**Hand-over note: university space group, CubeSat**

They need a 1U CubeSat with UHF antennas that unfold after release. They build two a year, one to test and one to fly.

**Task**
- Photograph the Earth and try out a star camera. While one camera looks straight down from 400 km, no light from the Earth may reach the other's glass.
- Fix its own position by satellite navigation.
- Stop a tumble of 10 degrees a second within a day.

**Ride**
- Station dispenser, CubeSat Design Specification: rails 100.0 ±0.1 square, 113.5 ±0.1 long and at least 8.5 wide (mm). Stowed, nothing stands more than 6.5 beyond the rails. Mass at most 1.33 kg.
- At most 3 N of push at each rail end. No access once it is inside.
- Until it leaves, three independent breaks keep the battery from all loads, with a fourth for handling. Nothing unfolds for 30 minutes after that.
- Launch: 20 g in any direction.

**Radio and power**
- Their radio is a PC/104 card, 435 MHz and 1 W, with the 104-pin bus. It must be heard in any attitude.
- One electrical fault mustn't keep the antennas folded. Release may come at -20 °C.
- The standing load is 0.5 W round the clock, with cameras and navigation off. Sunlight must carry that, and the battery must carry it for two days without sun. Its cells mustn't be charged below freezing.
- On the ground it is charged and read out by cable.

**Testing**
- About twenty trial releases, each followed by folding and re-arming without opening the body.

**Money and maker**
- Parts and outside work: 25,000 euros a satellite, launch excluded.
- The maker is a small campus machine shop. There is no money for moulds, and two people do all the assembly by hand.

**Design reasoning**

**What the brief comes down to**

Heights count from the rails' lower ends, in mm. Three cases size most of the satellite:
- 20 g at launch
- two days without sun
- a release at -20 °C

**1. Rails that come out at 100.0**

A frame milled from one block starts as 3 kg of aluminium and leaves poor access to the electronics. I use two frame halves instead. Each is two rails with their crossbars, milled from plate to a finished thickness of 8.5.

The battery cradle sets the width between them: 88.0, plus two ears of 6.0. Base and deck do the same at the ends, with walls 92.0 apart on the crossbars. These faces touch without a gap and are finished to 0.02. All of it is 6061-T6.

**2. Four cells, lying flat**

Two days at 0.5 W take 24 Wh. Two 18650 cells hold 2 × 3.6 × 2.9 = 21 Wh and fall short; four hold 42 Wh. Side by side they span 87.4, and the 12.6 gap in the middle takes a coil rod with its 9 mm winding.

Nylon trays and silicone pads hold the cells off the metal. The heat path is about 0.13 W/K, so a 2 W heater lifts them by 15 K. The pads press each cell with about 45 N; at 20 g a 46 g cell pulls with 9 N.

**3. Sunlight**

Each side carries two triple-junction cells, 4.7 V × 0.5 A = 2.35 W. A tumbling body sees a quarter of its four sides' power on average. With 60% sun and 90% conversion that is 2.35 × 0.6 × 0.9 = 1.27 W. Silicon at about 18% efficiency instead of 29% would give 0.79 W, too little for load and heater in the cold. This is where the money goes.

**4. Two cameras through the floor**

A star camera in a side wall would cost one of the eight solar cells. Both cameras therefore look through the base, each 60 degrees off the vertical and 120 degrees apart. From 400 km the Earth's edge lies asin(6371/6771) = 70 degrees from straight down, so the star camera looks 50 degrees above it. A black baffle with seven vanes shuts out direct light from over 42 degrees off its axis on that side.

**5. Antennas longer than the satellite**

A quarter wave at 435 MHz is 172 mm, so a rigid rod would need a second hinge in its middle. A dipole also has nulls along its axis. I choose four spring strips, fed in steps of 90 degrees.

Each is 301 spring steel, 3 × 0.08, and 182 long from screw to tip, which leaves 10 to trim. It coils into a recess of 28 diameter at a strain of 0.04/14 = 0.29%. As it whips open it bends round a support of radius 10: 0.4%, about 760 MPa, which full-hard strip bears.

**6. Doors, cords and resistors**

The coils already hold the energy to open, so a release only has to let go. A motor would add cost and height to a bay 4 high. A door shuts each recess, tied by a 0.25 polyethylene cord.

- **Door torque:** the hinge spring gives 1.05 N mm a radian, so 2.7 N mm shut, wound by 150 degrees, and 1.1 open, wound by 60. On its side on a bench, a 1 g door needs 0.01 N × 25 mm = 0.25 N mm.
- **Cord tension:** a spring of 0.48 N/mm, pressed in by 6.5, pulls with 3.1 N. Hinge spring, coiled strip and 20 g on the door together ask 1 N at most.
- **Melting:** each cord runs over two 5.6 ohm resistors, one from each of two separate release circuits. Each circuit has its own switch, timers and controller. 5²/5.6 = 4.5 W, less losses in switch and leads.

**7. Knowing that it has left**

A plunger in each rail foot stands 2.5 out. Three of them work lever switches, which change over when the plunger is 1.1 out. Those switches steer three separate battery breaks.

The spring gives 0.26 N/mm × 7.5 = 2.0 N pressed in; the switch adds 0.4 N. A spring 2 longer when free would give 2.5 N, and a second switch on the same foot would then bring it to 3.3 N, over the 3 N allowed. A pull pin holds the fourth break. It comes out as the satellite goes into the dispenser.

**8. Turning without wheels**

Reaction wheels don't fit the budget. Three coils push against the Earth's field. The flat one gives 180 turns × 0.0075 m² × 0.094 A = 0.127 A m², or 3.8 µN m in 30 µT. A 10 degree/s tumble holds about 0.0018 × 0.175 = 0.00032 N m s, which is 84 s of full torque.

**9. A lid for re-arming**

The top cover is laminate, so the navigation patch looks up through it. It rests on four posts of the deck, 0.5 above the housing, and four M2 screws hold it from the sides. With only the cover off, the strips can be coiled and the cords tied.

**How the pieces are made**

- Frame halves, base, deck, cradle, coil former, camera brackets, rod holders: milled 6061-T6. Except in the frame halves, cross holes are drilled or tapped in jigs.
- Doors: milled 7075-T6, hard anodised, with a dry film, since oil is no use in vacuum.
- Plungers, pull pin, hinge pins: turned 303. Strikers: brass bar. Rod cores: soft magnetic bar.
- Antenna housing, cell trays, baffle: sintered PA12. Their curved recesses need no mould, and the housing doesn't conduct beside the antennas.
- Antennas: laser-cut strip with a bent foot. Straps and pads are laser-cut too.
- Top cover: milled.
- Springs: coiled from stainless wire.
- Boards: FR4, etched and assembled outside.
- Bought: radio, navigation patch, heater, fuses, standoffs, solar and battery cells, cameras, lenses, switches, resistors, connectors, screws.

**Leads**

No lead crosses a moving joint. Most leads rise between stack and panels to latching sockets on the core board's edges. Each panel's lead is 75 long, so the panel can stand 50 off while it is plugged. The antenna module's leads lie in loops, so it lifts 40 before it is unplugged.

**Assembly and service**

1. Bond the trays into the cradle, then add rods, cells, heater and coil former.
2. Screw on the core board and plug in the leads that the next board will cover. Stack adapter and radio on 10 mm standoffs.
3. Fit plungers and switches to the frame halves, and screw these to the cradle.
4. Focus the cameras, fit them to the base, and put the base on from below.
5. Build the antenna module on the deck and lower it in. Tighten base and deck with the rails squared in a jig.
6. Plug in and screw on the panels.
7. Coil the strips, shut the doors, tie the cords, fit the cover. After a trial release only this step is repeated.

**Check against the brief**

- Rails 100.0 square and 113.5 long: met as drawn. Their width of 8.5 is exactly the least allowed, so it may only come out larger. The anodising's growth has to be allowed for in milling; to be measured.
- Beyond the rails: met, 3.0 at the panel screws and 6.0 at the pull pin, of 6.5 allowed.
- Mass: met by estimate, 1.10 kg against 1.33.
- Push at each rail end: 2.4 N by calculation. Friction and the springs' scatter come on top, so each foot is to be measured.
- Three breaks and a fourth: met. The 30 minute wait is set in the controllers; to be tested.
- No access inside the dispenser: met, since the pull pin comes out on the way in. The plungers must be held in while it is pulled, or the computers start.
- 20 g: cells and cords hold by calculation; the whole is to be tested.
- Photographs and star camera: to be tested.
- Earth light: met for direct light at 400 km, 42 degrees against 50. What the baffle's walls scatter is to be tested.
- Navigation fix: to be tested.
- Tumble: ample torque by calculation, 84 s of it against a day; to be tested. The flat coil can't slow a spin about its own axis, but the rods can. Even without its core, one gives 2800 × 0.000038 m² × 0.094 A = 0.010 A m², which takes 18 minutes of full torque. The rod between the cells loses part of its moment to their steel cans.
- Radio card: met, by the PC/104 holes and two 2 × 26 sockets.
- Heard in any attitude: four arms serve it; tuning and pattern to be tested.
- One electrical fault: missed in part. The two release circuits cover each other, but both draw on one 5 V converter and lie behind the same battery breaks. Each door still has only one cord and one spring. Before a flight satellite goes to the workshop, the second release circuit and its controller must get their own path from the cells, with separate breaks, switches and 5 V converter. Where three more lever switches fit at the feet, and a second switch at the pull pin, has still to be worked out. Two switches on a foot bring its push to 2.0 + 2 × 0.4 = 2.8 N, too near 3 N with friction and scatter on top. Those feet need a weaker spring: 1 shorter when free, it gives 1.7 + 0.8 = 2.5 N. The model doesn't have the second path yet: it still shows the shared one.
- Release at -20 °C: to be tested.
- 0.5 W from sunlight: met by estimate while it tumbles, 1.27 W. Once steadied with its floor or cover to the sun, its panels get none. How the controller keeps it from staying that way has still to be worked out. In the coldest case the heater takes up to 0.75 W and leaves nothing for the cameras.
- Two days without sun: met by calculation, 42/0.5 = 84 h at rated capacity. Cold cells give less; to be tested.
- No charging below freezing: heater and thermistor serve it; to be tested cold.
- Ground cable: met, by a USB-C port in the base.
- Re-arming without opening the body: met. Four cords must be tied by hand each time. Wear over twenty releases is to be tested.
- 25,000 euros: not costed, so not shown. Solar cells, radio and outside work have to be priced before anything is ordered. Own coils instead of wheels, ordinary 18650 cells, sintered nylon and spring-driven antennas serve it.

design.py (build123d, millimetres) builds the pieces and their assembly, and ends with product, the parts list, where each made piece names the folder of its shop programs. Its other words: bodies: what moves as one, the first standing still; joins: how the copies of a body hold; joints: a tree, each at 0 in the pose drawn; stops: copies that meet at the end of a range; followers: pushed along until they touch; springs: their two ends; cables: drawn only; order: each copy with the way it comes from, and how far; show: about six seconds of the product at work; bends: pressed aside as the other moves; limbs: a latch, tab or flap that bends as part of its piece; yearly: how many are made in a year; spec: the ratings, loads, sizes and flows of such a product; drives: what moves each axis. Part 1 of 3:

FILE: design.py
"""Heights count from the rails' lower ends. What repeats on all four sides is laid out on the -y side."""
import math

from build123d import *


QUARTERS = (0, 90, 180, 270)
PITCH = {2: 0.4, 2.5: 0.45, 3: 0.5}  # ISO metric coarse
CLEARANCE = {2: 2.2, 2.5: 2.7, 3: 3.2}  # ISO 273 fine
COUNTERSINK = {2: 4.5, 2.5: 5.6}  # ISO 10642
NUT_FLATS, NUT_T, THIN_NUT_T = 4, 1.6, 1  # ISO 4032 and 4035, M2
BOARD_T = 1.6
LEAD_IN = 0.3  # chamfer of pins' ends and bores' mouths

# Rails: CubeSat Design Specification, 1U
SIDE = 100
RAIL_LENGTH = 113.5
RAIL = 8.5
RAIL_EDGE_R = 1
RAIL_END_CHAMFER = 0.8
HALF = SIDE / 2
RAIL_IN = HALF - RAIL

# Frame halves: L-shaped rails between two crossbars
RAIL_LEG = 1.5
WALL = 4  # of base and deck, which lie outside the crossbars
WALL_IN = HALF - WALL
WALL_LEAD_IN = 0.5  # the crossbars lie on the walls as the ears lie on the cradle, with no gap; these faces are finished to 0.02
LOW_BAR_Z = (7, 15)
HIGH_BAR_Z = (95, 101)
FRAME_SCREW_U = 15
LOW_SCREW_Z = sum(LOW_BAR_Z) / 2
HIGH_SCREW_Z = sum(HIGH_BAR_Z) / 2
FOOT_WEB_Y = 37
SWITCH_PAD_Y, SWITCH_PAD_Z = 21.5, (28, 36)
EAR_Y = 33.5
EAR_HEIGHT = 10
EAR_SCREW_Y = 37.5
FRAME_CORNER_R = 2.2
BAR_RELIEF_R = 1.6

# Separation plungers in the rail feet
PLUNGER_AT = 44.75
PLUNGER_OUT = 2.5  # beyond the rail's end
PLUNGER_TRAVEL = PLUNGER_OUT + 0.1  # the dispenser bears on the rails, never on the plungers' stops
PLUNGER_BORE = 4
PLUNGER_BORE_DEPTH = 8
PLUNGER_PLAY = 0.08  # with room for its dry film
PLUNGER_BODY_L = 6.5
PLUNGER_STEM_D = 2.5
PLUNGER_STEM_HOLE = 2.6
PLUNGER_THREAD_L = 3.7
THREAD_RELIEF = (1.5, 1)  # diameter, width
DRIVER_SLOT = (1, 0.8)  # width, depth
SPRING_BORE = 3.8
SPRING_BORE_DEPTH = 16
PLUNGER_SPRING_D = 3.5
PLUNGER_SPRING_WIRE = 0.35
PLUNGER_SPRING_COILS, PLUNGER_SPRING_FREE = 16, 17  # 1.3 N out, 2 N in; under 3 N even with two switches on a foot
PLUNGER_SPRING_L = SPRING_BORE_DEPTH + PLUNGER_OUT - PLUNGER_BODY_L
STRIKER_D = 4
STRIKER_L = 12
STRIKER_TAIL = 2.75  # beyond the plunger's axis
STRIKER_Z = 21
STRIKER_PLAY = 0.2
STRIKER_SLOT_DEPTH = 6.5
PLUNGER_SHOULDER = STRIKER_Z - STRIKER_D / 2 + PLUNGER_OUT  # above its tip
PLUNGER_LEAD_IN = 0.2

# Subminiature microswitch 12.8 x 6.5 x 5.8; its origin lies between its holes
SUB_MICROSWITCH_L = 12.8  # case length
SUB_MICROSWITCH_H = 6.5  # case height
SUB_MICROSWITCH_T = 5.8  # case thickness
SUB_MICROSWITCH_BELOW = 1.5  # mounting holes above the case's foot
SUB_MICROSWITCH_PITCH = 6.5  # between the mounting holes
SUB_MICROSWITCH_HOLE = 2  # mounting hole
SUB_MICROSWITCH_PX = -1.5  # plunger from the middle, along x
SUB_MICROSWITCH_PD = 1.6  # plunger diameter
SUB_MICROSWITCH_TX = [-5.08, 0, 5.08]  # terminals along x
SUB_MICROSWITCH_TERM_W = 1.2  # terminal width
SUB_MICROSWITCH_TERM_L = 3.5  # terminal length
SUB_MICROSWITCH_TERM_T = 0.5  # terminal thickness
SUB_MICROSWITCH_FREE = 5.9  # actuator's top at rest, above the holes
SWITCH_PRESSED = 0.7  # it switches at 0.4
WASHER_D, WASHER_T = 5, 0.3  # ISO 7089, M2

# Inhibits: the same switch with a long lever. It switches at a slope of 5 degrees, so it stays pressed until the plunger stands 1.1 out
LEVER_HINGE = (-5.4, 5.3)
LEVER_L, LEVER_W, LEVER_T, LEVER_ROLL_D = 24, 3.2, 0.3, 1.2
LEVER_ARM = 23  # from its hinge to the far edge of the set screw's tip
LEVER_PRESSED = 2  # its slope with the plunger on its stop; left alone it would rise to 12.5
LEVER_LIFT = LEVER_ARM * math.tan(math.radians(LEVER_PRESSED))
LEVER_REST = math.degrees(math.atan2(LEVER_LIFT + PLUNGER_TRAVEL, LEVER_ARM))
SET_SCREW_L, SET_SCREW_TIP = 5, 1.6  # in the striker: it sets how far the lever is pressed
SET_SCREW_REACH = PLUNGER_AT - RAIL_IN + SUB_MICROSWITCH_T / 2  # from the plunger's axis
INHIBIT_Y = PLUNGER_AT + SET_SCREW_TIP / 2 - LEVER_ARM - LEVER_HINGE[0]
INHIBIT_Z = STRIKER_Z - STRIKER_D / 2 + SET_SCREW_L + PLUNGER_TRAVEL + LEVER_T / 2 + LEVER_LIFT + LEVER_HINGE[1]

# Base
BASE_Z = 1
FLOOR_Z = 3
BASE_TOP = 18
RAIL_PLAY = 0.05
CORNER_RELIEF_R = 3.1
POCKET_R = 3.2

# Solar panels; u runs to the right and v upward, from the panel's middle
PANEL_W, PANEL_H = 82, 98
PANEL_Z = RAIL_LENGTH / 2
PANEL_CORNER_R = 1
PANEL_SCREWS = [(-34, 42), (34, -42), (22.5, 45.5), (-22.5, -45.5)]
PANEL_SOCKET_V = -31  # on the back
CELL_W, CELL_H, CELL_T = 80, 40, 0.4
CELL_CROP = 13.5
CELL_GAP = 4.5
TAB_W, TAB_H, TAB_T = 7, 4, 0.2
TAB_U = 16
DIODE_LEG = 11.5
DIODE_TAB_U = 35

# Antenna module
MODULE_SIDE = 98
MODULE_NOTCH = 40.6  # 0.6 clear of the rails' corners
NOTCH_R = 1.6
COVER_TOP = 112.5
COVER_T = 1.5
COVER_CHAMFER = 0.3
COVER_Z = COVER_TOP - COVER_T
BAY_H = 4  # between antenna board and cover
HOUSING_GAP = 0.5  # to the cover: laminate and sintered nylon together may come out 0.46 high
HOUSING_H = BAY_H - HOUSING_GAP
HOUSING_Z = COVER_Z - BAY_H
DECK_TOP = HOUSING_Z - BOARD_T
DECK_Z = HIGH_BAR_Z[1]
SKIRT_Z = 94.5
DECK_OPENING = 82
DECK_GUSSET = 18
DECK_THREAD_L = 4.5
MODULE_SCREW_PITCH = 70
MODULE_SCREW_SEAT = (4.3, 2.1)  # counterbore in the housing: diameter, depth
MODULE_SCREW_HOLE = 2.4  # in the housing: ISO 273 medium, for the scatter of sintered nylon
PATCH_SIDE, PATCH_T, PATCH_R, PATCH_MOAT = 18, 2, 3, 1  # the navigation patch looks up through the cover
PATCH_FEED_Y = 1.7

# The cover rests on four posts of the deck, which alone set its height. Its lugs are screwed to them from the sides,
# so that it comes off the finished satellite
COVER_SCREW_X, COVER_SCREW_Z = 35, COVER_Z - BAY_H / 2
COVER_SCREW_Y = 2 - MODULE_SIDE / 2  # the heads lie sunk
COVER_SCREW_ROOM = 4.6
COVER_LUG_W, COVER_LUG_T, COVER_LUG_H, COVER_LUG_R, COVER_LUG_PLAY = 5, 2, 5, 0.5, 0.05
DECK_POST_T, DECK_POST_R, DECK_POST_PLAY = 4, 1, 0.3  # play in the board and the housing
DECK_POST_Y = COVER_SCREW_Y + COVER_LUG_T + COVER_LUG_PLAY + DECK_POST_T / 2

# Antennas
ANTENNA_X = 13
ANTENNA_REACH = 198
ANTENNA_W = 3
ANTENNA_T = 0.08  # strained 0.3% when coiled, 0.4% on its support
ANTENNA_TIP_R = 1
ANTENNA_ROOT_Y = -16  # the foot and its screw
FOOT_W, FOOT_L = 6, 7
FOOT_BEND_R = 0.5
FOOT_SCREW_X = 4
ANTENNA_Z = HOUSING_Z + ANTENNA_T + FOOT_BEND_R + ANTENNA_W / 2
RECESS_R = 14  # the stowed coil's room
RECESS_Y = -33.5
RECESS_FLARE = 45  # of its far wall, so that the coil can't wedge
ANCHOR_SLOT = 0.6
SUPPORT_R = 10  # what the strip bends round as it whips back

# Doors; u runs across and v along the open door, from its hinge
HINGE_X, HINGE_Y = 25.5, -46
DOOR_SWING = 90
DOOR_L = 47.3
DOOR_T = 1.5
DOOR_OUT = 3  # its outer face
DOOR_IN = DOOR_OUT - DOOR_T
DOOR_H = 2.7
DOOR_END_PLAY, DOOR_GAP = 0.4, 0.5  # to the cover; to the housing, but for its stops
DOOR_STOP_W, DOOR_STOP_BACK = 1.2, 0.1  # the nose that the shut door's flare meets
DOOR_TOP = COVER_Z - DOOR_END_PLAY
DOOR_FLANGE_T = 1.2
DOOR_BOSS_R = 2.8
DOOR_FLARE_V = 13
DOOR_ARM_V = 6  # where the arm reaches its full height
DOOR_HUB_D, DOOR_HUB_L = 3.8, 3.3
LUG_H = 4
LUG_ROOT_V, LUG_END_V = 35, 45.3
EYE_U, EYE_V = -5.3, 42
EYE_D, EYE_HOLE, EYE_NECK_R = 3.4, 1.5, 0.6
EYE_NECK = 2

# Hinge pins and door springs
PIN_D, PIN_LEAD_IN = 2.5, 0.2  # it takes about 70 N when the door strikes its stop
PIN_BOND, PIN_PLAY = 0.03, 0.1  # the shank is bonded; the journal leaves room for the door's anodising and dry film
PIN_SHANK_L = 4
PIN_HOLE_DEPTH = 5.5
PIN_COLLAR_D, PIN_COLLAR_HOLE = 3.5, 3.8
PIN_COLLAR_L = DOOR_TOP - DOOR_HUB_L - DECK_TOP
DOOR_SPRING_WIRE = 0.3
DOOR_SPRING_R = 2.3
DOOR_SPRING_TURNS = 5
DOOR_SPRING_PITCH = 0.35
DOOR_SPRING_LEGS = (3.8, 7)  # on the housing, on the door
DOOR_SPRING_LEAN = 9
DOOR_SPRING_PRELOAD = 60

# Latch: a melt cord runs from the shut door's eye through a low hole, over both resistors, through a second hole and
# through its spring to a crimped bead. s runs along the cord from the eye, t across it
LATCH_ANGLE = 135
LATCH_BAY_S, LATCH_BAY_W = (9.3, 17.1), 9
RESISTOR_S = (11.3, 14.7)
RESISTOR_D, RESISTOR_L = 2.2, 5.8  # MELF 0207
BURN_OHMS = 5.6  # about 4 W from the 5 V rail: from -20 C the cord reaches its 145 C in under 4 s
BURN_SECONDS, LOCK_OUT_SECONDS = 4.75, 33  # the longest burn that its timers allow, and the least time from one to the next
CORD_D = 0.25
CORD_HOLE, CORD_WALL = 1, 1.4
CORD_SPRING_S = LATCH_BAY_S[1] + CORD_WALL
CORD_SPRING_D, CORD_SPRING_WIRE, CORD_SPRING_L = 2.5, 0.3, 10.5
CORD_SPRING_COILS, CORD_SPRING_FREE = 14, 13.5
CORD_DRAW = 3.5  # tied, the cord draws its spring in this far: 3 N, against the 1 N that coil, door and shaking ask
CORD_KNOT = 0.8
CORD_BEAD_L = 2
CORD_WELL_W, CORD_WELL_FLOOR = 3.1, 0.8
CORD_HOLE_Z = CORD_WELL_FLOOR + CORD_HOLE / 2
SENSOR_V = 8.8  # where the shut door presses it
SENSOR_W, SENSOR_L, SENSOR_H = 3.5, 3.5, 2
SENSOR_PIN_D, SENSOR_PIN_Z, SENSOR_PIN_OUT = 1, 1.3, 1.4
SENSOR_PRESSED, SENSOR_STROKE = 0.7, 1

# Board stack: PC/104 outline and holes
PC104_W, PC104_L = 90.17, 95.89
PC104_HOLES = [(x - PC104_W / 2, y - PC104_L / 2) for x, y in ((5.08, 5.08), (85.09, 5.08), (8.89, 90.81), (82.55, 90.81))]
STANDOFF_L = 10
RADIO_Z = 90
ADAPTER_Z = RADIO_Z - STANDOFF_L - BOARD_T
CORE_Z = ADAPTER_Z - STANDOFF_L - BOARD_T
CORE_W, CORE_L = 92, 94
CORE_WAIST = 89  # across the cable ways in its edges
CABLE_WAY = 65
BOARD_CORNER_R = 2
RADIO_CAN = (66, 58, 8)
CORE_HEADER_AT = (0, -26)
HEADER_PITCH, HEADER_ROWS, HEADER_PIN = 2.54, 10, 0.64
HEADER_BAR, HEADER_TAILS, HEADER_H = 2.5, 1.3, 8.3  # a surface-mount header's bar stands on its bent tails
STACK_SOCKET_H = 5.1  # it takes 3.4 of the pins and stays 1.1 off the bar: the standoffs alone space the boards
BUS_ROWS = 26  # the 104-pin CubeSat bus of PC/104: headers H1 and H2, between the close pair of holes
BUS_AT = [((PC104_HOLES[2][0] + PC104_HOLES[3][0]) / 2, PC104_HOLES[2][1] - rows * HEADER_PITCH) for rows in (2.5, 0.5)]

# Battery cradle, which hangs under the core board with its posts downward
CRADLE_W, CRADLE_L = 88, 94
CRADLE_BOSS_D, CRADLE_BOSS_H = 6.5, 1
CRADLE_Z = CORE_Z - CRADLE_BOSS_H
CRADLE_FLOOR = 2.5
STANDOFF_THREAD_L, FORMER_THREAD_L, EAR_THREAD_L = 6, 6.5, 7
BATTERY_D, BATTERY_L = 18.4, 65
BATTERY_X = (-34.5, -15.5, 15.5, 34.5)
BATTERY_DROP = 12  # from the cradle's back to the cells' and rods' axes
BATTERY_Z = CRADLE_Z - BATTERY_DROP
TROUGH_R = 9.3  # for the largest 18650 cell, IEC 61960
SADDLE_Y, SADDLE_W, SADDLE_H, SADDLE_SLOT = 20, 8, 4.5, 8
POST_W, POST_L, POST_R = 11, 12, 2
PAD_L, PAD_W, PAD_T, PAD_R = 30, 7, 2, 2
PAD_SQUEEZE, PAD_SEAT, PAD_PLAY = 0.5, 0.6, 0.1  # about 45 N on each cell
POST_DROP = BATTERY_DROP + BATTERY_D / 2 + PAD_T - PAD_SQUEEZE - PAD_SEAT
PAIR_X = sum(BATTERY_X[2:]) / 2
STRAP_L, STRAP_W, STRAP_T = 25, 6, 0.2
STRAP_Y = BATTERY_L / 2 + STRAP_T  # their outer faces

# Axial fuses, soldered to the plus strap and the middle strap, so that the leads and their plug lie behind them
FUSE_D, FUSE_L, FUSE_LEAD_D = 2.8, 7.1, 0.6
FUSE_BEND, FUSE_TAIL = 6, 5.5  # from its middle to the bend of its leg, and to its lead's end
MAIN_FUSE_X = 26.5  # its leg, in the slot of the tray's end wall

# Cell trays and heater: nylon and silicone hold the cells off the metal, about 0.13 W/K, so that 2 W keep them 15 K warmer
TRAY_W, TRAY_PLAY, TRAY_GAP, TRAY_SLOT = 37.6, 0.2, 0.5, 12
TRAY_END_T, TRAY_END_BELOW = 1.8, 5  # its end walls reach below the straps
TRAY_LEAD_W, TRAY_LEAD_ABOVE = 5, 2
PEG_D, PEG_L, PEG_HOLE = 3, 2.3, 3.2
HEATER_X, HEATER_L, HEATER_T = (-42, 44), 28, 0.25
HEATER_DROP = 7  # below the cells' axes, where the film spans from one to the next
HEATER_JOINT = (3, 6, 1.6)
THERMISTOR = (1.4, 4, 3)

# Attitude coils
ROD_D, ROD_L = 5, 64
ROD_END_D, ROD_PLAY = 4, 0.04
WINDING_D, WINDING_L = 9, 50
ROD_X_Y = -40  # where the rod along x lies
HOLDER_W, HOLDER_T, HOLDER_PITCH = 9, 6, 58
HOLDER_SEAT_D, HOLDER_SEAT_DROP = 7, 4.5
HOLDER_REACH = BATTERY_DROP - HOLDER_SEAT_DROP
FORMER_W, FORMER_L, FORMER_H, FORMER_R = 87, 93, 4.5, 8
FORMER_TOP = CRADLE_Z - POST_DROP
FORMER_CHEEK, FORMER_GROOVE, FORMER_RIM = 1, 2.8, 6
FORMER_RIB = 10
FORMER_SCREW_PITCH = (73, 78)

# Payload and service fittings on the base
CAMERA_TILT = 60  # either way from -z: the star camera looks 120 degrees from the Earth camera, 50 above the Earth's limb
CAMERA_X, CAMERA_Y, CAMERA_Z = 22, 12.5, 23.5  # the Earth camera's seat; the star camera's lies half a turn further
CAMERA_SIDE, CAMERA_HOLE_PITCH, CAMERA_T = 25, 21, 4.6
CAMERA_MOUNT_D, CAMERA_MOUNT_L = 16, 7
LENS_THREAD_D, LENS_THREAD_L, LENS_PITCH = 12, 8, 0.5  # S-mount, M12 x 0.5
LENS_RING_D, LENS_RING_T, LENS_RING_SLOT = 15, 2, (1.2, 0.6)  # it jams the focused lens against its mount; slots: width, depth
FOCUS_TRAVEL = 1  # each way
LENS_OUT = CAMERA_MOUNT_L + LENS_RING_T + FOCUS_TRAVEL  # from the camera's seat to the lens's shoulder
EARTH_WINDOW, EARTH_WINDOW_X = (32, 16), -17.5  # slots in the floor: length, width; their middles
STAR_WINDOW, STAR_WINDOW_X = (41, 20), 20
EARTH_LENS, STAR_LENS = (16, 14.5), (15, 12.5)  # barrel: diameter, length
GLASS_D, GLASS_LIP, GLASS_SUNK = 10, 0.5, 1.5
BRACKET_W, BRACKET_T, BRACKET_R = 26, 4, 3.2
BRACKET_FOOT_X, BRACKET_FOOT_L, BRACKET_FOOT_H, BRACKET_SCREW_PITCH = 26.5, 24, 5, 18
BRACKET_SEAT_D, BRACKET_SEAT_Z = 8, 5
BRACKET_BORE, BRACKET_BORE_L, CAMERA_THREAD_L = 16.1, 5, 4.8
SERVICE_Z = FLOOR_Z + SUB_MICROSWITCH_T / 2  # axis of the pull pin and the data port
PORT_X = -12
PORT_MOUTH_Y = HALF + BOARD_T  # level with the panel's face, which the plug's grip overlaps
PORT_SHELL = (8.9, 3.2)  # USB Type-C receptacle
PORT_WINDOW = (9.3, 3.5)
PORT_EAR_Y, PORT_EAR_PITCH, PORT_EAR_T = 36.5, 16, 1.5
PORT_BOSS_D, PORT_BOSS_Z = 5, 7.5
PULL_X = 10
PULL_BORE, PULL_PLAY = 2.5, 0.05
PULL_SHANK_L, PULL_NOSE = 19, (0.6, 2)  # nose: tip diameter, length
PULL_NECK_BORE, PULL_NECK_PLAY, PULL_NECK_OUT = 3, 0.1, 2.5
PULL_KNOB = (7, 3.5)  # diameter, length: within the 6.5 that the CubeSat Design Specification allows beyond the rails
PULL_TAG_HOLE = 1.5
PULL_BUTTON_Y = 34.5
PULL_SWITCH_HOLE, NUT_SLOT, NUT_SLOT_DEPTH = 2.6, (6, 4.1), 1.2  # the switch is slid against the pin and clamped; the slots hold its nuts
GUIDE_W, GUIDE_Y, GUIDE_TOP = 9, 40, 14.2
DETENT_Y = 43.2
BALL_PLUNGER_D = 3  # thread, M
BALL_PLUNGER_L = 7  # body length, without the nose
BALL_PLUNGER_NOSE = 1.5  # ball diameter
BALL_PLUNGER_S = 0.4  # stroke; the nose stands out as far
BALL_PLUNGER_SLOT = 0.4  # screwdriver slot's width; 0 with a hexagon socket
BALL_PLUNGER_HEX = 0  # hexagon socket across flats; 0 with a slot
BALL_PLUNGER_DEEP = 0.5  # depth of the slot or socket
DETENT_GROOVE = (1.6, 1.6)  # diameter, width

# Star baffle: toward the Earth it keeps all light from over 42 degrees off the axis from the glass. Lengths count from the glass
STAR_FIELD = 8  # from the axis to the sensor's corners
BAFFLE_STOP_D = 9.6  # of the clear cone, at the glass
BAFFLE_BACK, BAFFLE_L = 2.5, 45
BAFFLE_WALL, BAFFLE_LENS_PLAY, BAFFLE_PLAY = 1.2, 0.5, 0.3  # play a side: round the lens, in the floor's slot
BAFFLE_FLANGE, BAFFLE_FLANGE_T = (46, 23), 1
VANES, VANE_FIRST, VANE_PITCH, VANE_T, VANE_H = 7, 3, 5, 1, 1.8

# Harness. Sockets on the core board: side, place along it, ways
SOCKET_PITCH, SOCKET_H, SOCKET_BACK, SOCKET_MOUTH = 1.25, 4.25, 1.6, 2.45  # JST GH, side entry
PLUG_OUT, WIRE_Z = 2.3, 2
PLUG_GRIP = 0.02
SOCKET_RING = 37.5
CORE_SOCKETS = {
    "panel 1": (0, 0, 4), "coil X": (0, -12, 2), "coil Y": (0, 12, 2),
    "panel 2": (90, 0, 4), "heater": (90, -11, 4), "inhibit 1": (90, 29, 2), "inhibit 2": (90, -29, 2),
    "panel 3": (180, 0, 4), "pull pin": (180, -26, 2), "port": (180, -PORT_X, 6),
    "panel 4": (270, 0, 4), "coil Z": (270, -21, 2), "inhibit 3": (270, -29, 2),
}
BATTERY_SOCKET_AT = (180, -13)  # Molex Pico-Lock, 4 ways: plus, empty, middle tap, minus
POWER_PITCH, POWER_SOCKET_W, POWER_SOCKET_H, POWER_SOCKET_BACK, POWER_SOCKET_MOUTH = 2, 12, 2, 3.4, 4.2
POWER_PLUG_W, POWER_PLUG_H, POWER_PLUG_IN, POWER_PLUG_OUT, POWER_WIRE_Z = 8.4, 1.4, 5.5, 1.5, 1
RIBBON_SOCKETS = [(90, CAMERA_Y), (270, CAMERA_Y)]
RIBBON_MOUTH, RIBBON_Z = 4.4, 0.9  # Hirose FH12, 16 ways
CONTROL_SOCKET_X, CONTROL_SOCKET_Y = 26, {"A": 5, "B": -5}  # a lead for each of the two release circuits
RADIO_COAX_AT, ANTENNA_COAX_AT, PATCH_COAX_AT, CORE_COAX = (-39, 6), (-27, 6), (0, 7), (270, -14)
COAX_OUT, COAX_Z = 4.5, 1.8  # Hirose U.FL

UP = (Align.CENTER, Align.CENTER, Align.MIN)
DOWN = (Align.CENTER, Align.CENTER, Align.MAX)


# ---------------------------------------------------------------- shared features

def turned(angle):
    return Rot(0, 0, angle)


def on_wall(side, u, z):
    """A place on the outer face of a side, with its z pointing outward."""
    return turned(side) * Pos(u, -HALF, z) * Rot(90, 0, 0)


def from_below(x, y, z):
    return Pos(x, y, z) * Rot(180, 0, 0)


def grid(pitch_x, pitch_y, x=0, y=0):
    return [(x + i * pitch_x / 2, y + j * pitch_y / 2) for i, j in ((-1, -1), (1, -1), (1, 1), (-1, 1))]


def drill(d, depth):
    Cylinder(d / 2, depth, align=DOWN, mode=Mode.SUBTRACT)


def bore(d, depth, lead_in=LEAD_IN):
    drill(d, depth)
    Cone(d / 2, d / 2 + lead_in, lead_in, align=DOWN, mode=Mode.SUBTRACT)


def tap_blind(d, depth):
    drill(d, depth)
    drill(d - PITCH[d], depth + 1.5 * PITCH[d])


def countersink(d, depth):
    drill(CLEARANCE[d], depth)
    Cone(d / 2, COUNTERSINK[d] / 2, (COUNTERSINK[d] - d) / 2, align=DOWN, mode=Mode.SUBTRACT)


def span(x0, x1, y0, y1, mode=Mode.ADD):
    """A rectangle between two pairs of sizes."""
    with Locations(((x0 + x1) / 2, (y0 + y1) / 2)):
        Rectangle(abs(x1 - x0), abs(y1 - y0), mode=mode)


def end_frame_outline():
    """Base and deck: their notches locate the four rails."""
    notch = RAIL_IN - RAIL_PLAY
    relief = notch + CORNER_RELIEF_R * math.cos(math.radians(45))
    with BuildSketch() as outline:
        Rectangle(SIDE, 2 * notch)
        Rectangle(2 * notch, SIDE)
        with GridLocations(2 * relief, 2 * relief, 2, 2):
            Circle(CORNER_RELIEF_R + RAIL_PLAY, mode=Mode.SUBTRACT)
    return outline.sketch


def module_outline():
    """Antenna board, housing and cover: notched round the rails."""
    with BuildSketch() as outline:
        Rectangle(MODULE_SIDE, 2 * MODULE_NOTCH)
        Rectangle(2 * MODULE_NOTCH, MODULE_SIDE)
        fillet(outline.vertices().sort_by_distance((0, 0, 0))[:4], NOTCH_R)
    return outline.sketch


def wall_lead_in(edge):
    """Breaks the inner edges of the four walls; the plane's normal points away from them."""
    with BuildSketch(edge.offset(-WALL_LEAD_IN)) as mouth:
        Rectangle(2 * WALL_IN, 2 * WALL_IN)
    extrude(mouth.sketch, WALL_LEAD_IN, taper=-45, mode=Mode.SUBTRACT)


def lathe(profile):
    """Revolves a list of (diameter, z) about the z axis."""
    with BuildSketch(Plane.XZ) as section:
        Polygon((0, profile[0][1]), *[(d / 2, z) for d, z in profile], (0, profile[-1][1]), align=None)
    revolve(section.sketch, Axis.Z)


MODULE_SCREWS = grid(MODULE_SCREW_PITCH, MODULE_SCREW_PITCH)
DECK_POSTS = [turned(side) * Pos(COVER_SCREW_X, DECK_POST_Y) for side in QUARTERS]
COVER_SCREWS = [turned(side) * Pos(COVER_SCREW_X, COVER_SCREW_Y) * Rot(90, 0, 0) for side in QUARTERS]
DECK_POST_HOLES = [Pos(0, 0, COVER_SCREW_Z) * place * Pos(0, 0, -COVER_LUG_T - COVER_LUG_PLAY) for place in COVER_SCREWS]
COVER_LUG_HOLES = [Pos(0, 0, COVER_SCREW_Z - COVER_Z) * place for place in COVER_SCREWS]
CAMERAS = [turned(side) * Pos(CAMERA_X, CAMERA_Y, CAMERA_Z) * Rot(0, CAMERA_TILT, 0) for side in (0, 180)]
CAMERA_HOLES = [Pos(x, y) for x, y in grid(CAMERA_HOLE_PITCH, CAMERA_HOLE_PITCH)]
BRACKET_SCREWS = [at for way in (1, -1) for at in grid(BRACKET_SCREW_PITCH, BRACKET_SCREW_PITCH, way * BRACKET_FOOT_X, way * CAMERA_Y)]
BRACKET_FOOT_HOLES = [CAMERAS[0].inverse() * from_below(x, y, BRACKET_SEAT_Z) for x, y in BRACKET_SCREWS[:4]]
STAR_VIEW = CAMERAS[1] * from_below(0, 0, GLASS_SUNK - LENS_OUT - STAR_LENS[1])  # on the glass, with z along the line of sight
FORMER_SCREWS = grid(*FORMER_SCREW_PITCH)
PADS_AT = grid(2 * PAIR_X, 2 * SADDLE_Y)
PORT_EARS = [(PORT_X + way * PORT_EAR_PITCH / 2, PORT_EAR_Y) for way in (-1, 1)]
HOLDERS_AT = [(0, -HOLDER_PITCH / 2), (0, HOLDER_PITCH / 2), (-HOLDER_PITCH / 2, ROD_X_Y), (HOLDER_PITCH / 2, ROD_X_Y)]
CRADLE_EAR_HOLES = [turned(side) * Pos(CRADLE_W / 2, way * EAR_SCREW_Y, -BATTERY_DROP) * Rot(0, 90, 0) for side in (0, 180) for way in (-1, 1)]
PULL_SWITCH_X = PULL_X + (PULL_BORE - PULL_PLAY) / 2 + SUB_MICROSWITCH_FREE - SWITCH_PRESSED
PULL_SWITCH_Y = PULL_BUTTON_Y + SUB_MICROSWITCH_PX
PULL_SWITCH_HOLES = [(PULL_SWITCH_X, PULL_SWITCH_Y + way * SUB_MICROSWITCH_PITCH / 2) for way in (-1, 1)]
INHIBIT_HOLES_Y = [INHIBIT_Y + way * SUB_MICROSWITCH_PITCH / 2 for way in (-1, 1)]
LOW_PANEL_SCREWS = [(side, u, PANEL_Z + v) for side in QUARTERS for u, v in PANEL_SCREWS if v < 0]
HIGH_PANEL_SCREWS = [(side, u, PANEL_Z + v) for side in QUARTERS for u, v in PANEL_SCREWS if v > 0]
LOW_FRAME_SCREWS = [(side, u, LOW_SCREW_Z) for side in (90, 270) for u in (-FRAME_SCREW_U, FRAME_SCREW_U)]
HIGH_FRAME_SCREWS = [(side, u, HIGH_SCREW_Z) for side in (90, 270) for u in (-FRAME_SCREW_U, FRAME_SCREW_U)]
HINGES = [turned(side) * Pos(HINGE_X, HINGE_Y) for side in QUARTERS]
ROOT_SCREWS = [turned(side) * Pos(ANTENNA_X + FOOT_SCREW_X, ANTENNA_ROOT_Y) for side in QUARTERS]
LATCHES = [turned(side) * Pos(HINGE_X - EYE_V, HINGE_Y - EYE_U) * turned(LATCH_ANGLE) for side in QUARTERS]
DOOR_SENSORS = [hinge * Pos(-SENSOR_V, SENSOR_PIN_OUT - SENSOR_PRESSED - DOOR_IN) * turned(90) for hinge in HINGES]


# ---------------------------------------------------------------- structure

def make_frame_half():
    """Two rails and their crossbars, as they stand on the +x side."""
    inner, leg = Plane.YZ.offset(RAIL_IN), HALF - RAIL_LEG
    ear_low, ear_high = BATTERY_Z - EAR_HEIGHT / 2, BATTERY_Z + EAR_HEIGHT / 2
    with BuildPart() as frame:
        # Rails and the web between them: filleted below, relieved above, where the deck seats
        with BuildSketch(inner) as outline:
            span(-HALF, HALF, 0, RAIL_LENGTH)
            span(-RAIL_IN, RAIL_IN, 0, LOW_BAR_Z[0], Mode.SUBTRACT)
            span(-RAIL_IN, RAIL_IN, DECK_Z, RAIL_LENGTH, Mode.SUBTRACT)
            fillet(outline.vertices().filter_by_position(Axis.Y, 1, LOW_BAR_Z[1]), FRAME_CORNER_R)
            with Locations((0, DECK_Z)), GridLocations(2 * (RAIL_IN - BAR_RELIEF_R), 0, 2, 1):
                Circle(BAR_RELIEF_R, mode=Mode.SUBTRACT)
        extrude(amount=RAIL)
        ends = frame.edges().group_by(Axis.Z)
        chamfer(ends[0] + ends[-1], RAIL_END_CHAMFER)
        with BuildSketch():
            RectangleRounded(SIDE, SIDE, RAIL_EDGE_R)
        extrude(amount=RAIL_LENGTH, mode=Mode.INTERSECT)
        # Room for the walls of base and deck; the ears for the battery cradle stay
        with BuildSketch(Plane.YZ.offset(WALL_IN)) as recess:
            span(-RAIL_IN, RAIL_IN, 0, ear_low)
            span(-EAR_Y, EAR_Y, ear_low, ear_high)
            span(-RAIL_IN, RAIL_IN, ear_high, RAIL_LENGTH)
            fillet(recess.vertices().filter_by_position(Axis.Y, ear_low - 1, ear_high + 1), FRAME_CORNER_R)
        extrude(amount=WALL, mode=Mode.SUBTRACT)
        # The window, which also hollows the rails
        with BuildSketch(inner) as window:
            span(-FOOT_WEB_Y, FOOT_WEB_Y, LOW_BAR_Z[1], SWITCH_PAD_Z[0])
            span(-SWITCH_PAD_Y, SWITCH_PAD_Y, *SWITCH_PAD_Z)
            span(-leg, leg, SWITCH_PAD_Z[1], ear_low)
            span(-EAR_Y, EAR_Y, ear_low, ear_high)
            span(-leg, leg, ear_high, HIGH_BAR_Z[0])
            fillet(window.vertices(), FRAME_CORNER_R)
        extrude(amount=RAIL - RAIL_LEG, mode=Mode.SUBTRACT)
        with BuildSketch(inner):
            with Locations((0, (SWITCH_PAD_Z[1] + HIGH_BAR_Z[0]) / 2)):
                RectangleRounded(2 * leg, HIGH_BAR_Z[0] - SWITCH_PAD_Z[1], FRAME_CORNER_R)
        extrude(amount=CRADLE_W / 2 - RAIL_IN, mode=Mode.SUBTRACT)
        # Plunger bores and striker slots
        with Locations(*[from_below(PLUNGER_AT, way * PLUNGER_AT, 0) for way in (-1, 1)]):
            bore(PLUNGER_BORE, PLUNGER_BORE_DEPTH, PLUNGER_LEAD_IN)
            drill(SPRING_BORE, SPRING_BORE_DEPTH)
            drill(PLUNGER_STEM_HOLE, STRIKER_Z)
        with BuildSketch(inner):
            with Locations((0, STRIKER_Z + PLUNGER_TRAVEL / 2)), GridLocations(2 * PLUNGER_AT, 0, 2, 1):
                SlotOverall(STRIKER_D + PLUNGER_TRAVEL, STRIKER_D + STRIKER_PLAY, rotation=90)
        extrude(amount=STRIKER_SLOT_DEPTH, mode=Mode.SUBTRACT)
        # Screw holes
        with Locations(*[Pos(RAIL_IN, way * y, INHIBIT_Z) * Rot(0, -90, 0) for way in (-1, 1) for y in INHIBIT_HOLES_Y]):
            drill(2, RAIL)
        with Locations(*[on_wall(*at) for at in LOW_FRAME_SCREWS[:2] + HIGH_FRAME_SCREWS[:2]]):
            drill(2.5, RAIL)
        with Locations(*[on_wall(90, way * EAR_SCREW_Y, BATTERY_Z) for way in (-1, 1)]):
            countersink(2.5, RAIL)
    return frame.part


def make_base():
    """The tray that closes the lower end and carries the payload."""
    underside, floor = Plane.XY.offset(BASE_Z), Plane.XY.offset(FLOOR_Z)
    with BuildPart() as base:
        with BuildSketch(underside):
            add(end_frame_outline())
        extrude(amount=BASE_TOP - BASE_Z)
        with BuildSketch(floor) as pocket:
            Rectangle(2 * WALL_IN, 2 * WALL_IN)
            span(PULL_X - GUIDE_W / 2, PULL_X + GUIDE_W / 2, GUIDE_Y, HALF, Mode.SUBTRACT)
            fillet(pocket.vertices().filter_by_position(Axis.X, PULL_X - GUIDE_W, PULL_X + GUIDE_W).group_by(Axis.Y)[-1], POCKET_R)
        extrude(amount=BASE_TOP, mode=Mode.SUBTRACT)
        with Locations((0, 0, GUIDE_TOP)):
            Box(2 * WALL_IN, 2 * WALL_IN, BASE_TOP, align=UP, mode=Mode.SUBTRACT)
        wall_lead_in(Plane.XY.offset(BASE_TOP))
        # Seats for the camera brackets and the data port
        with Locations(*[(x, y, FLOOR_Z) for x, y in BRACKET_SCREWS]):
            Cylinder(BRACKET_SEAT_D / 2, BRACKET_SEAT_Z - FLOOR_Z, align=UP)
        with Locations(*[(x, y, FLOOR_Z) for x, y in PORT_EARS]):
            Cylinder(PORT_BOSS_D / 2, PORT_BOSS_Z - FLOOR_Z, align=UP)
        # Pockets in the underside for the pin switch's nuts
        with BuildSketch(underside), Locations(*PULL_SWITCH_HOLES):
            SlotOverall(*NUT_SLOT)
        extrude(amount=NUT_SLOT_DEPTH, mode=Mode.SUBTRACT)
        # Holes through the floor
        with BuildSketch(underside):
            with Locations((EARTH_WINDOW_X, CAMERA_Y)):
                SlotOverall(*EARTH_WINDOW)
            with Locations((STAR_WINDOW_X, -CAMERA_Y)):
                SlotOverall(*STAR_WINDOW)
        extrude(amount=FLOOR_Z - BASE_Z, mode=Mode.SUBTRACT)
        with Locations(*[(x, y, PORT_BOSS_Z) for x, y in PORT_EARS]):
            drill(2, PORT_BOSS_Z)
        with Locations(*[(x, y, FLOOR_Z) for x, y in PULL_SWITCH_HOLES]):
            drill(PULL_SWITCH_HOLE, FLOOR_Z)
        with Locations((PULL_X, DETENT_Y, GUIDE_TOP)):
            drill(3, GUIDE_TOP)
        with Locations(*[from_below(x, y, BASE_Z) for x, y in BRACKET_SCREWS]):
            countersink(2.5, BRACKET_SEAT_Z)
        # Holes through the walls
        with Locations(*[on_wall(*at) for at in LOW_PANEL_SCREWS]):
            drill(2.5, WALL)
        with Locations(*[on_wall(*at) for at in LOW_FRAME_SCREWS]):
            countersink(2.5, WALL)
        with Locations(on_wall(180, -PULL_X, SERVICE_Z)):
            bore(PULL_NECK_BORE, WALL)
            drill(PULL_BORE, HALF - GUIDE_Y)
        with BuildSketch(on_wall(180, -PORT_X, SERVICE_Z)):
            SlotOverall(*PORT_WINDOW)
        extrude(amount=-WALL, mode=Mode.SUBTRACT)
    return base.part


def make_deck():
    """The ring that closes the upper end and carries the antenna module."""
    with BuildPart() as deck:
        with BuildSketch(Plane.XY.offset(SKIRT_Z)):
            add(end_frame_outline())
        extrude(amount=DECK_TOP - SKIRT_Z)
        with Locations((0, 0, DECK_Z)):
            Box(2 * WALL_IN, 2 * WALL_IN, DECK_Z - SKIRT_Z, align=DOWN, mode=Mode.SUBTRACT)
        wall_lead_in(Plane(from_below(0, 0, SKIRT_Z)))
        with BuildSketch(Plane.XY.offset(DECK_Z)) as opening:
            Rectangle(DECK_OPENING, DECK_OPENING)
            chamfer(opening.vertices(), DECK_GUSSET)
            fillet(opening.vertices(), 2 * POCKET_R)
        extrude(amount=DECK_TOP - DECK_Z, mode=Mode.SUBTRACT)
        with Locations(*[Pos(0, 0, DECK_TOP) * hinge for hinge in HINGES]):
            bore(PIN_D, PIN_HOLE_DEPTH, PIN_LEAD_IN)
        with Locations(*[(x, y, DECK_TOP) for x, y in MODULE_SCREWS]):
            drill(2, DECK_TOP - DECK_Z)
        # Posts that carry the cover
        with BuildSketch(Plane.XY.offset(DECK_TOP)), Locations(*DECK_POSTS):
            RectangleRounded(COVER_LUG_W, DECK_POST_T, DECK_POST_R)
        extrude(amount=COVER_Z - DECK_TOP)
        chamfer(deck.edges().group_by(Axis.Z)[-1], LEAD_IN)
        with Locations(*DECK_POST_HOLES):
            drill(2, DECK_POST_T)
        with Locations(*[on_wall(*at) for at in HIGH_PANEL_SCREWS if at[2] > DECK_Z]):
            tap_blind(2.5, DECK_THREAD_L)
        with Locations(*[on_wall(*at) for at in HIGH_PANEL_SCREWS if at[2] < DECK_Z]):
            drill(2.5, WALL)
        with Locations(*[on_wall(*at) for at in HIGH_FRAME_SCREWS]):
            countersink(2.5, WALL)
    return deck.part


def plunger_profile():
    """(diameter, z) from the tip to the end of the M2 thread."""
    (neck, gap), end = THREAD_RELIEF, PLUNGER_SHOULDER + PLUNGER_THREAD_L
    body = PLUNGER_BORE - PLUNGER_PLAY
    return [(body - 2 * LEAD_IN, 0), (body, LEAD_IN), (body, PLUNGER_BODY_L - PLUNGER_LEAD_IN), (body - 2 * PLUNGER_LEAD_IN, PLUNGER_BODY_L),
            (PLUNGER_STEM_D, PLUNGER_BODY_L), (PLUNGER_STEM_D, PLUNGER_SHOULDER), (neck, PLUNGER_SHOULDER), (neck, PLUNGER_SHOULDER + gap),
            (2, PLUNGER_SHOULDER + gap), (2, end - LEAD_IN), (2 - 2 * LEAD_IN, end)]


def make_plunger():
    with BuildPart() as plunger:
        lathe(plunger_profile())
        Box(PLUNGER_BORE, *DRIVER_SLOT, align=UP, mode=Mode.SUBTRACT)
    return plunger.part


def striker_profile():
    nose, end = STRIKER_TAIL - STRIKER_L, STRIKER_D - 2 * LEAD_IN
    return [(end, nose), (STRIKER_D, nose + LEAD_IN), (STRIKER_D, STRIKER_TAIL - LEAD_IN), (end, STRIKER_TAIL)]


def make_striker():
    """The cross pin that keeps a plunger captive and carries the set screw for its switch; the plunger's axis is x."""
    with BuildPart() as striker:
        lathe(striker_profile())
        with Locations((0, 0, 0), (0, 0, -SET_SCREW_REACH)):
            Cylinder(1, 2 * STRIKER_D, rotation=(0, 90, 0), mode=Mode.SUBTRACT)
    return striker.part


def coil_spring(outer, wire, length):
    with BuildPart() as spring:
        Cylinder(outer / 2, length, align=UP)
        Cylinder(outer / 2 - wire, length, align=UP, mode=Mode.SUBTRACT)
    return spring.part


def make_plunger_spring():
    return coil_spring(PLUNGER_SPRING_D, PLUNGER_SPRING_WIRE, PLUNGER_SPRING_L)


def pull_pin_profile():
    """(diameter, z) from the nose to the knob; the wall's face lies at z = 0, and the neck stops on the step of its bore."""
    shank, neck, groove = PULL_BORE - PULL_PLAY, PULL_NECK_BORE - PULL_NECK_PLAY, DETENT_Y - HALF
    knob_z, top = PULL_NECK_OUT, PULL_NECK_OUT + PULL_KNOB[1]
    return [(PULL_NOSE[0], -PULL_SHANK_L), (shank, PULL_NOSE[1] - PULL_SHANK_L),
            (shank, groove - DETENT_GROOVE[1] / 2), (DETENT_GROOVE[0], groove - DETENT_GROOVE[1] / 4),
            (DETENT_GROOVE[0], groove + DETENT_GROOVE[1] / 4), (shank, groove + DETENT_GROOVE[1] / 2),
            (shank, -WALL), (neck, -WALL), (neck, knob_z), (PULL_KNOB[0] - 2 * LEAD_IN, knob_z),
            (PULL_KNOB[0], knob_z + LEAD_IN), (PULL_KNOB[0], top - LEAD_IN), (PULL_KNOB[0] - 2 * LEAD_IN, top)]


def make_pull_pin():
    with BuildPart() as pin:
        lathe(pull_pin_profile())
        with Locations((0, 0, PULL_NECK_OUT + PULL_KNOB[1] / 2)):
            Cylinder(PULL_TAG_HOLE / 2, 2 * PULL_KNOB[0], rotation=(0, 90, 0), mode=Mode.SUBTRACT)
    return pin.part


# ---------------------------------------------------------------- antenna module

def make_top_cover():
    """Of laminate, which lets the navigation signals through."""
    with BuildPart() as cover:
        extrude(module_outline(), COVER_T)
        chamfer(cover.edges().group_by(Axis.Z)[-1], COVER_CHAMFER)
        with BuildSketch(), Locations(*[turned(side) * Pos(COVER_SCREW_X, COVER_SCREW_Y + COVER_LUG_T / 2) for side in QUARTERS]):
            RectangleRounded(COVER_LUG_W, COVER_LUG_T, COVER_LUG_R)
        extrude(amount=-COVER_LUG_H)
        with Locations(*COVER_LUG_HOLES):
            drill(CLEARANCE[2], COVER_LUG_T)
    return cover.part

def make_antenna_housing():
    """The walls between antenna board and cover."""
    wall_x, shut_y, foot_y = ANTENNA_X + ANCHOR_SLOT / 2, HINGE_Y - DOOR_IN, ANTENNA_ROOT_Y - FOOT_W / 2
    centre, support = Vector(wall_x - RECESS_R, RECESS_Y), Vector(wall_x - ANCHOR_SLOT - SUPPORT_R, foot_y)
    flare = centre + Vector(-RECESS_R, 0).rotate(Axis.Z, -RECESS_FLARE)
    post_w = COVER_LUG_W / 2 + DECK_POST_PLAY
    with BuildSketch() as bay:
        # The strip's slot opens toward the recess round its support
        Polygon(centre, (wall_x, RECESS_Y), (wall_x, foot_y), support, align=None)
        with Locations(support):
            Circle(SUPPORT_R, mode=Mode.SUBTRACT)
        span(wall_x - ANCHOR_SLOT, wall_x + FOOT_L, foot_y - 0.5, foot_y + FOOT_W + 0.5)
        # The coil's recess widens all the way to the door
        with Locations(centre):
            Circle(RECESS_R)
        Polygon(flare, (flare.X - (flare.Y + HALF) * math.tan(math.radians(RECESS_FLARE)), -HALF), (wall_x, -HALF), (wall_x, RECESS_Y), centre, align=None)
        # Room for the door: its flare meets the housing when shut, its back when open
        span(wall_x, HINGE_X, -HALF, shut_y + DOOR_STOP_BACK)
        span(wall_x + DOOR_STOP_W, HINGE_X + DOOR_OUT, -HALF, HINGE_Y + DOOR_SPRING_LEGS[0] + 1.5)
        with Locations(HINGES[0]):
            Circle(DOOR_BOSS_R + DOOR_GAP)
        # The resistors' bay, behind the far wall, which holds the cord down
        with Locations(LATCHES[0]):
            span(*LATCH_BAY_S, -LATCH_BAY_W / 2, LATCH_BAY_W / 2)
        # Room for the deck's post, the cover's lug and its screw
        with Locations((COVER_SCREW_X, 0)):
            span(-post_w, post_w, COVER_SCREW_Y - DECK_POST_PLAY, DECK_POST_Y + DECK_POST_T / 2 + DECK_POST_PLAY)
            span(-COVER_SCREW_ROOM / 2, COVER_SCREW_ROOM / 2, -HALF, COVER_SCREW_Y)
    with BuildPart() as housing:
        with BuildSketch():
            add(module_outline())
            with PolarLocations(0, 4):
                add(bay.sketch, mode=Mode.SUBTRACT)
            RectangleRounded(PATCH_SIDE + 2 * PATCH_MOAT, PATCH_SIDE + 2 * PATCH_MOAT, PATCH_R + PATCH_MOAT, mode=Mode.SUBTRACT)
        extrude(amount=HOUSING_H)
        with Locations(*[(x, y, HOUSING_H) for x, y in MODULE_SCREWS]):
            drill(*MODULE_SCREW_SEAT)
            drill(MODULE_SCREW_HOLE, HOUSING_H)
        # A well for each cord's spring and bead, and the cord's holes either side of the resistors
        with BuildSketch(Plane.XY.offset(CORD_WELL_FLOOR)), Locations(*LATCHES):
            span(CORD_SPRING_S, CORD_SPRING_S + CORD_SPRING_L + CORD_BEAD_L, -CORD_WELL_W / 2, CORD_WELL_W / 2)
        extrude(amount=HOUSING_H, mode=Mode.SUBTRACT)
        with Locations(*[latch * Pos(CORD_SPRING_S, 0, CORD_HOLE_Z) * Rot(0, 90, 0) for latch in LATCHES]):
            drill(CORD_HOLE, CORD_SPRING_S)
    return housing.part


def make_door():
    """Open, pointing to -y, with its top at z = 0."""
    lug_u = DOOR_IN - LUG_H
    with BuildPart() as door:
        with BuildSketch() as arm:
            Polygon((DOOR_OUT, -DOOR_ARM_V), (DOOR_IN, -DOOR_ARM_V), (DOOR_IN, -LUG_ROOT_V), (lug_u, -LUG_ROOT_V - LUG_H),
                    (lug_u, -LUG_END_V), (DOOR_OUT, -DOOR_L), align=None)
            span(EYE_U, lug_u, -EYE_V - EYE_NECK / 2, -EYE_V + EYE_NECK / 2)
            with Locations((EYE_U, -EYE_V)):
                Circle(EYE_D / 2)
            fillet([v for v in arm.vertices() if abs(abs(v.Y + EYE_V) - EYE_NECK / 2) < 0.01], EYE_NECK_R)
            with Locations((EYE_U, -EYE_V)):
                Circle(EYE_HOLE / 2, mode=Mode.SUBTRACT)
        extrude(amount=-DOOR_H)
        # The flange, which flares from the arm to the hinge and passes over the spring
        with BuildSketch():
            with BuildLine():
                boss = CenterArc((0, 0), DOOR_BOSS_R, 0, 225)
                TangentArc(Vector(DOOR_IN, -DOOR_FLARE_V), boss @ 1, tangent=(0, 1))
                Polyline((DOOR_IN, -DOOR_FLARE_V), (DOOR_OUT, -DOOR_FLARE_V), (DOOR_OUT, 0), boss @ 0)
            make_face()
        extrude(amount=-DOOR_FLANGE_T)
        Cylinder(DOOR_HUB_D / 2, DOOR_HUB_L, align=DOWN)
        with Locations(from_below(0, 0, -DOOR_HUB_L)):
            bore(PIN_D, DOOR_HUB_L, PIN_LEAD_IN)
    return door.part


def hinge_pin_profile():
    """(diameter, z) of shank, collar and journal; the collar seats on the deck at z = 0."""
    shank, journal, top = PIN_D - PIN_BOND, PIN_D - PIN_PLAY, PIN_COLLAR_L + DOOR_HUB_L
    return [(shank - 2 * LEAD_IN, -PIN_SHANK_L), (shank, LEAD_IN - PIN_SHANK_L), (shank, 0), (PIN_COLLAR_D, 0),
            (PIN_COLLAR_D, PIN_COLLAR_L), (journal, PIN_COLLAR_L), (journal, top - LEAD_IN), (journal - 2 * LEAD_IN, top)]


def make_hinge_pin():
    with BuildPart() as pin:
        lathe(hinge_pin_profile())
    return pin.part


def make_door_spring():
    """A left-hand torsion spring, its coils drawn as a ring; shutting the door winds it up."""
    wire, rise = DOOR_SPRING_WIRE, DOOR_SPRING_TURNS * DOOR_SPRING_PITCH
    with BuildPart() as spring:
        with BuildSketch(Plane.XZ), Locations((DOOR_SPRING_R, (rise + wire) / 2)):
            RectangleRounded(wire + 0.02, rise + wire + 0.02, wire / 2)
        revolve(axis=Axis.Z)
        with Locations(Pos(DOOR_SPRING_R, 0, wire / 2) * Rot(-90, 0, 0)):
            Cylinder(wire / 2, DOOR_SPRING_LEGS[0], align=UP)
        with Locations(Pos(DOOR_SPRING_R, 0, rise + wire / 2) * Rot(90, 0, 0)):
            Cylinder(wire / 2, DOOR_SPRING_LEGS[1], align=UP)
    return spring.part


def make_cord_spring():
    return coil_spring(CORD_SPRING_D, CORD_SPRING_WIRE, CORD_SPRING_L)


def make_antenna():
    """A strip on edge that points to -y; its foot lies on the board at z = 0."""
    bend = FOOT_BEND_R + ANTENNA_T
    with BuildPart() as antenna:
        with BuildSketch(Plane.YZ) as strip:
            span(-ANTENNA_REACH - ANTENNA_ROOT_Y, FOOT_W / 2, bend, bend + ANTENNA_W)
            fillet(strip.vertices().group_by(Axis.X)[0], ANTENNA_TIP_R)
        extrude(amount=ANTENNA_T / 2, both=True)
        with BuildSketch(Plane.XZ):
            with Locations((bend - ANTENNA_T / 2, bend)):
                Circle(bend)
                Circle(FOOT_BEND_R, mode=Mode.SUBTRACT)
            span(-ANTENNA_T / 2, bend - ANTENNA_T / 2, 0, bend, Mode.INTERSECT)
            span(bend - ANTENNA_T / 2, FOOT_L, 0, ANTENNA_T)
        extrude(amount=FOOT_W / 2, both=True)
        with Locations((FOOT_SCREW_X, 0, ANTENNA_T)):
            drill(CLEARANCE[2], ANTENNA_T)
    return antenna.part


# ---------------------------------------------------------------- core and payload

def make_battery_cradle():
    """Its back lies at z = 0, toward the core board."""
    with BuildPart() as cradle:
        with BuildSketch():
            RectangleRounded(CRADLE_W, CRADLE_L, POST_R)
        extrude(amount=-CRADLE_FLOOR)
        with BuildSketch(), GridLocations(CRADLE_W - POST_W, CRADLE_L - POST_L, 2, 2):
            RectangleRounded(POST_W, POST_L, POST_R)
        extrude(amount=-POST_DROP)
        with Locations(*PADS_AT):
            drill(PEG_HOLE, CRADLE_FLOOR)
        # Seats for the rod holders; those of the cross rod run into the posts
        seat_w = (CRADLE_W - HOLDER_PITCH + HOLDER_SEAT_D) / 2
        with BuildSketch():
            with Locations(*HOLDERS_AT[:2]):
                Circle(HOLDER_SEAT_D / 2)
            with Locations((0, (POST_L - CRADLE_L) / 2)), GridLocations(CRADLE_W - seat_w, 0, 2, 1):
                RectangleRounded(seat_w, POST_L, POST_R)
        extrude(amount=-HOLDER_SEAT_DROP)
        with Locations(*HOLDERS_AT):
            countersink(2, HOLDER_SEAT_DROP)
        with Locations(*PC104_HOLES):
            Cylinder(CRADLE_BOSS_D / 2, CRADLE_BOSS_H, align=UP)
        with Locations(*[(x, y, CRADLE_BOSS_H) for x, y in PC104_HOLES]):
            tap_blind(3, STANDOFF_THREAD_L)
        with Locations(*[from_below(x, y, -POST_DROP) for x, y in FORMER_SCREWS]):
            tap_blind(2.5, FORMER_THREAD_L)
        with Locations(*CRADLE_EAR_HOLES):
            tap_blind(2.5, EAR_THREAD_L)
    return cradle.part


def make_cell_tray():
    """Holds a pair of cells off the cradle, stops them endways and covers their straps. Its back lies at z = 0."""
    axis_z, inside = CRADLE_FLOOR - BATTERY_DROP, BATTERY_L + 2 * (STRAP_T + TRAY_PLAY)
    cells = [(x - PAIR_X, 0, axis_z) for x in BATTERY_X[2:]]
    with BuildPart() as tray:
        # Spars, clear of the cradle and the cells
        with Locations((0, 0, -TRAY_GAP)):
            Box(TRAY_W, inside, SADDLE_H - TRAY_GAP, align=DOWN)
        with Locations(*cells):
            Cylinder(TROUGH_R + TRAY_GAP, inside, rotation=(90, 0, 0), mode=Mode.SUBTRACT)
            Box(TRAY_SLOT, inside, BATTERY_DROP, align=UP, mode=Mode.SUBTRACT)
        # Saddles, with the pegs that locate it
        with GridLocations(0, 2 * SADDLE_Y, 1, 2):
            Box(TRAY_W, SADDLE_W, SADDLE_H, align=DOWN)
            Cylinder(PEG_D / 2, PEG_L, align=UP)
        chamfer(tray.edges().group_by(Axis.Z)[-1], LEAD_IN)
        with Locations(*cells):
            Cylinder(TROUGH_R, inside, rotation=(90, 0, 0), mode=Mode.SUBTRACT)
            Box(SADDLE_SLOT, inside, BATTERY_DROP, align=UP, mode=Mode.SUBTRACT)
        # End walls, slotted for the leads
        with BuildSketch(Plane.XZ.offset(inside / 2), Plane.XZ.offset(-inside / 2 - TRAY_END_T)):
            span(-TRAY_W / 2, TRAY_W / 2, axis_z - TRAY_END_BELOW, -TRAY_GAP)
            span(-TRAY_LEAD_W / 2, TRAY_LEAD_W / 2, axis_z - TRAY_END_BELOW, axis_z + TRAY_LEAD_ABOVE, Mode.SUBTRACT)
        extrude(amount=TRAY_END_T)
    return tray.part


def former_section(inset):
    RectangleRounded(FORMER_W - 2 * inset, FORMER_L - 2 * inset, FORMER_R - inset)


def make_coil_former():
    """Carries the flat coil in its rim; its ribs clamp the cells. Its top lies at z = 0."""
    with BuildPart() as former:
        with BuildSketch():
            former_section(0)
        extrude(amount=-FORMER_H)
        with BuildSketch(Plane.XY.offset(-FORMER_CHEEK)):
            former_section(0)
            RectangleRounded(FORMER_W - 2 * FORMER_GROOVE, FORMER_L - 2 * FORMER_GROOVE, FORMER_R - FORMER_GROOVE, mode=Mode.SUBTRACT)
        extrude(amount=2 * FORMER_CHEEK - FORMER_H, mode=Mode.SUBTRACT)
        with BuildSketch() as windows:
            Rectangle(FORMER_W - 2 * FORMER_RIM, FORMER_L - 2 * FORMER_RIM)
            with GridLocations(0, 2 * SADDLE_Y, 1, 2):
                Rectangle(FORMER_W, FORMER_RIB, mode=Mode.SUBTRACT)
            with Locations(*FORMER_SCREWS):
                Rectangle(FORMER_RIB, 3 * FORMER_RIB, mode=Mode.SUBTRACT)
            fillet(windows.vertices(), POCKET_R)
        extrude(amount=-FORMER_H, mode=Mode.SUBTRACT)
        with BuildSketch(), Locations(*PADS_AT):
            RectangleRounded(PAD_L + 2 * PAD_PLAY, PAD_W + 2 * PAD_PLAY, PAD_R + PAD_PLAY)
        extrude(amount=-PAD_SEAT, mode=Mode.SUBTRACT)
        with Locations(*FORMER_SCREWS):
            drill(CLEARANCE[2.5], FORMER_H)
    return former.part


def make_cell_pad():
    with BuildPart() as pad:
        with BuildSketch():
            RectangleRounded(PAD_L, PAD_W, PAD_R)
        extrude(amount=PAD_T)
    return pad.part


def make_cell_strap():
    with BuildPart() as strap:
        with BuildSketch():
            RectangleRounded(STRAP_L, STRAP_W, 1)
        extrude(amount=STRAP_T)
    return strap.part


def rod_core_profile():
    """(diameter, z); the holders stop on its shoulders."""
    end, shoulder = ROD_END_D - ROD_PLAY, (HOLDER_PITCH - HOLDER_T) / 2
    half = [(ROD_D, shoulder), (end, shoulder), (end, ROD_L / 2 - LEAD_IN), (end - 2 * LEAD_IN, ROD_L / 2)]
    return [(d, -z) for d, z in reversed(half)] + half


def make_rod_core():
    with BuildPart() as rod:
        lathe(rod_core_profile())
    return rod.part
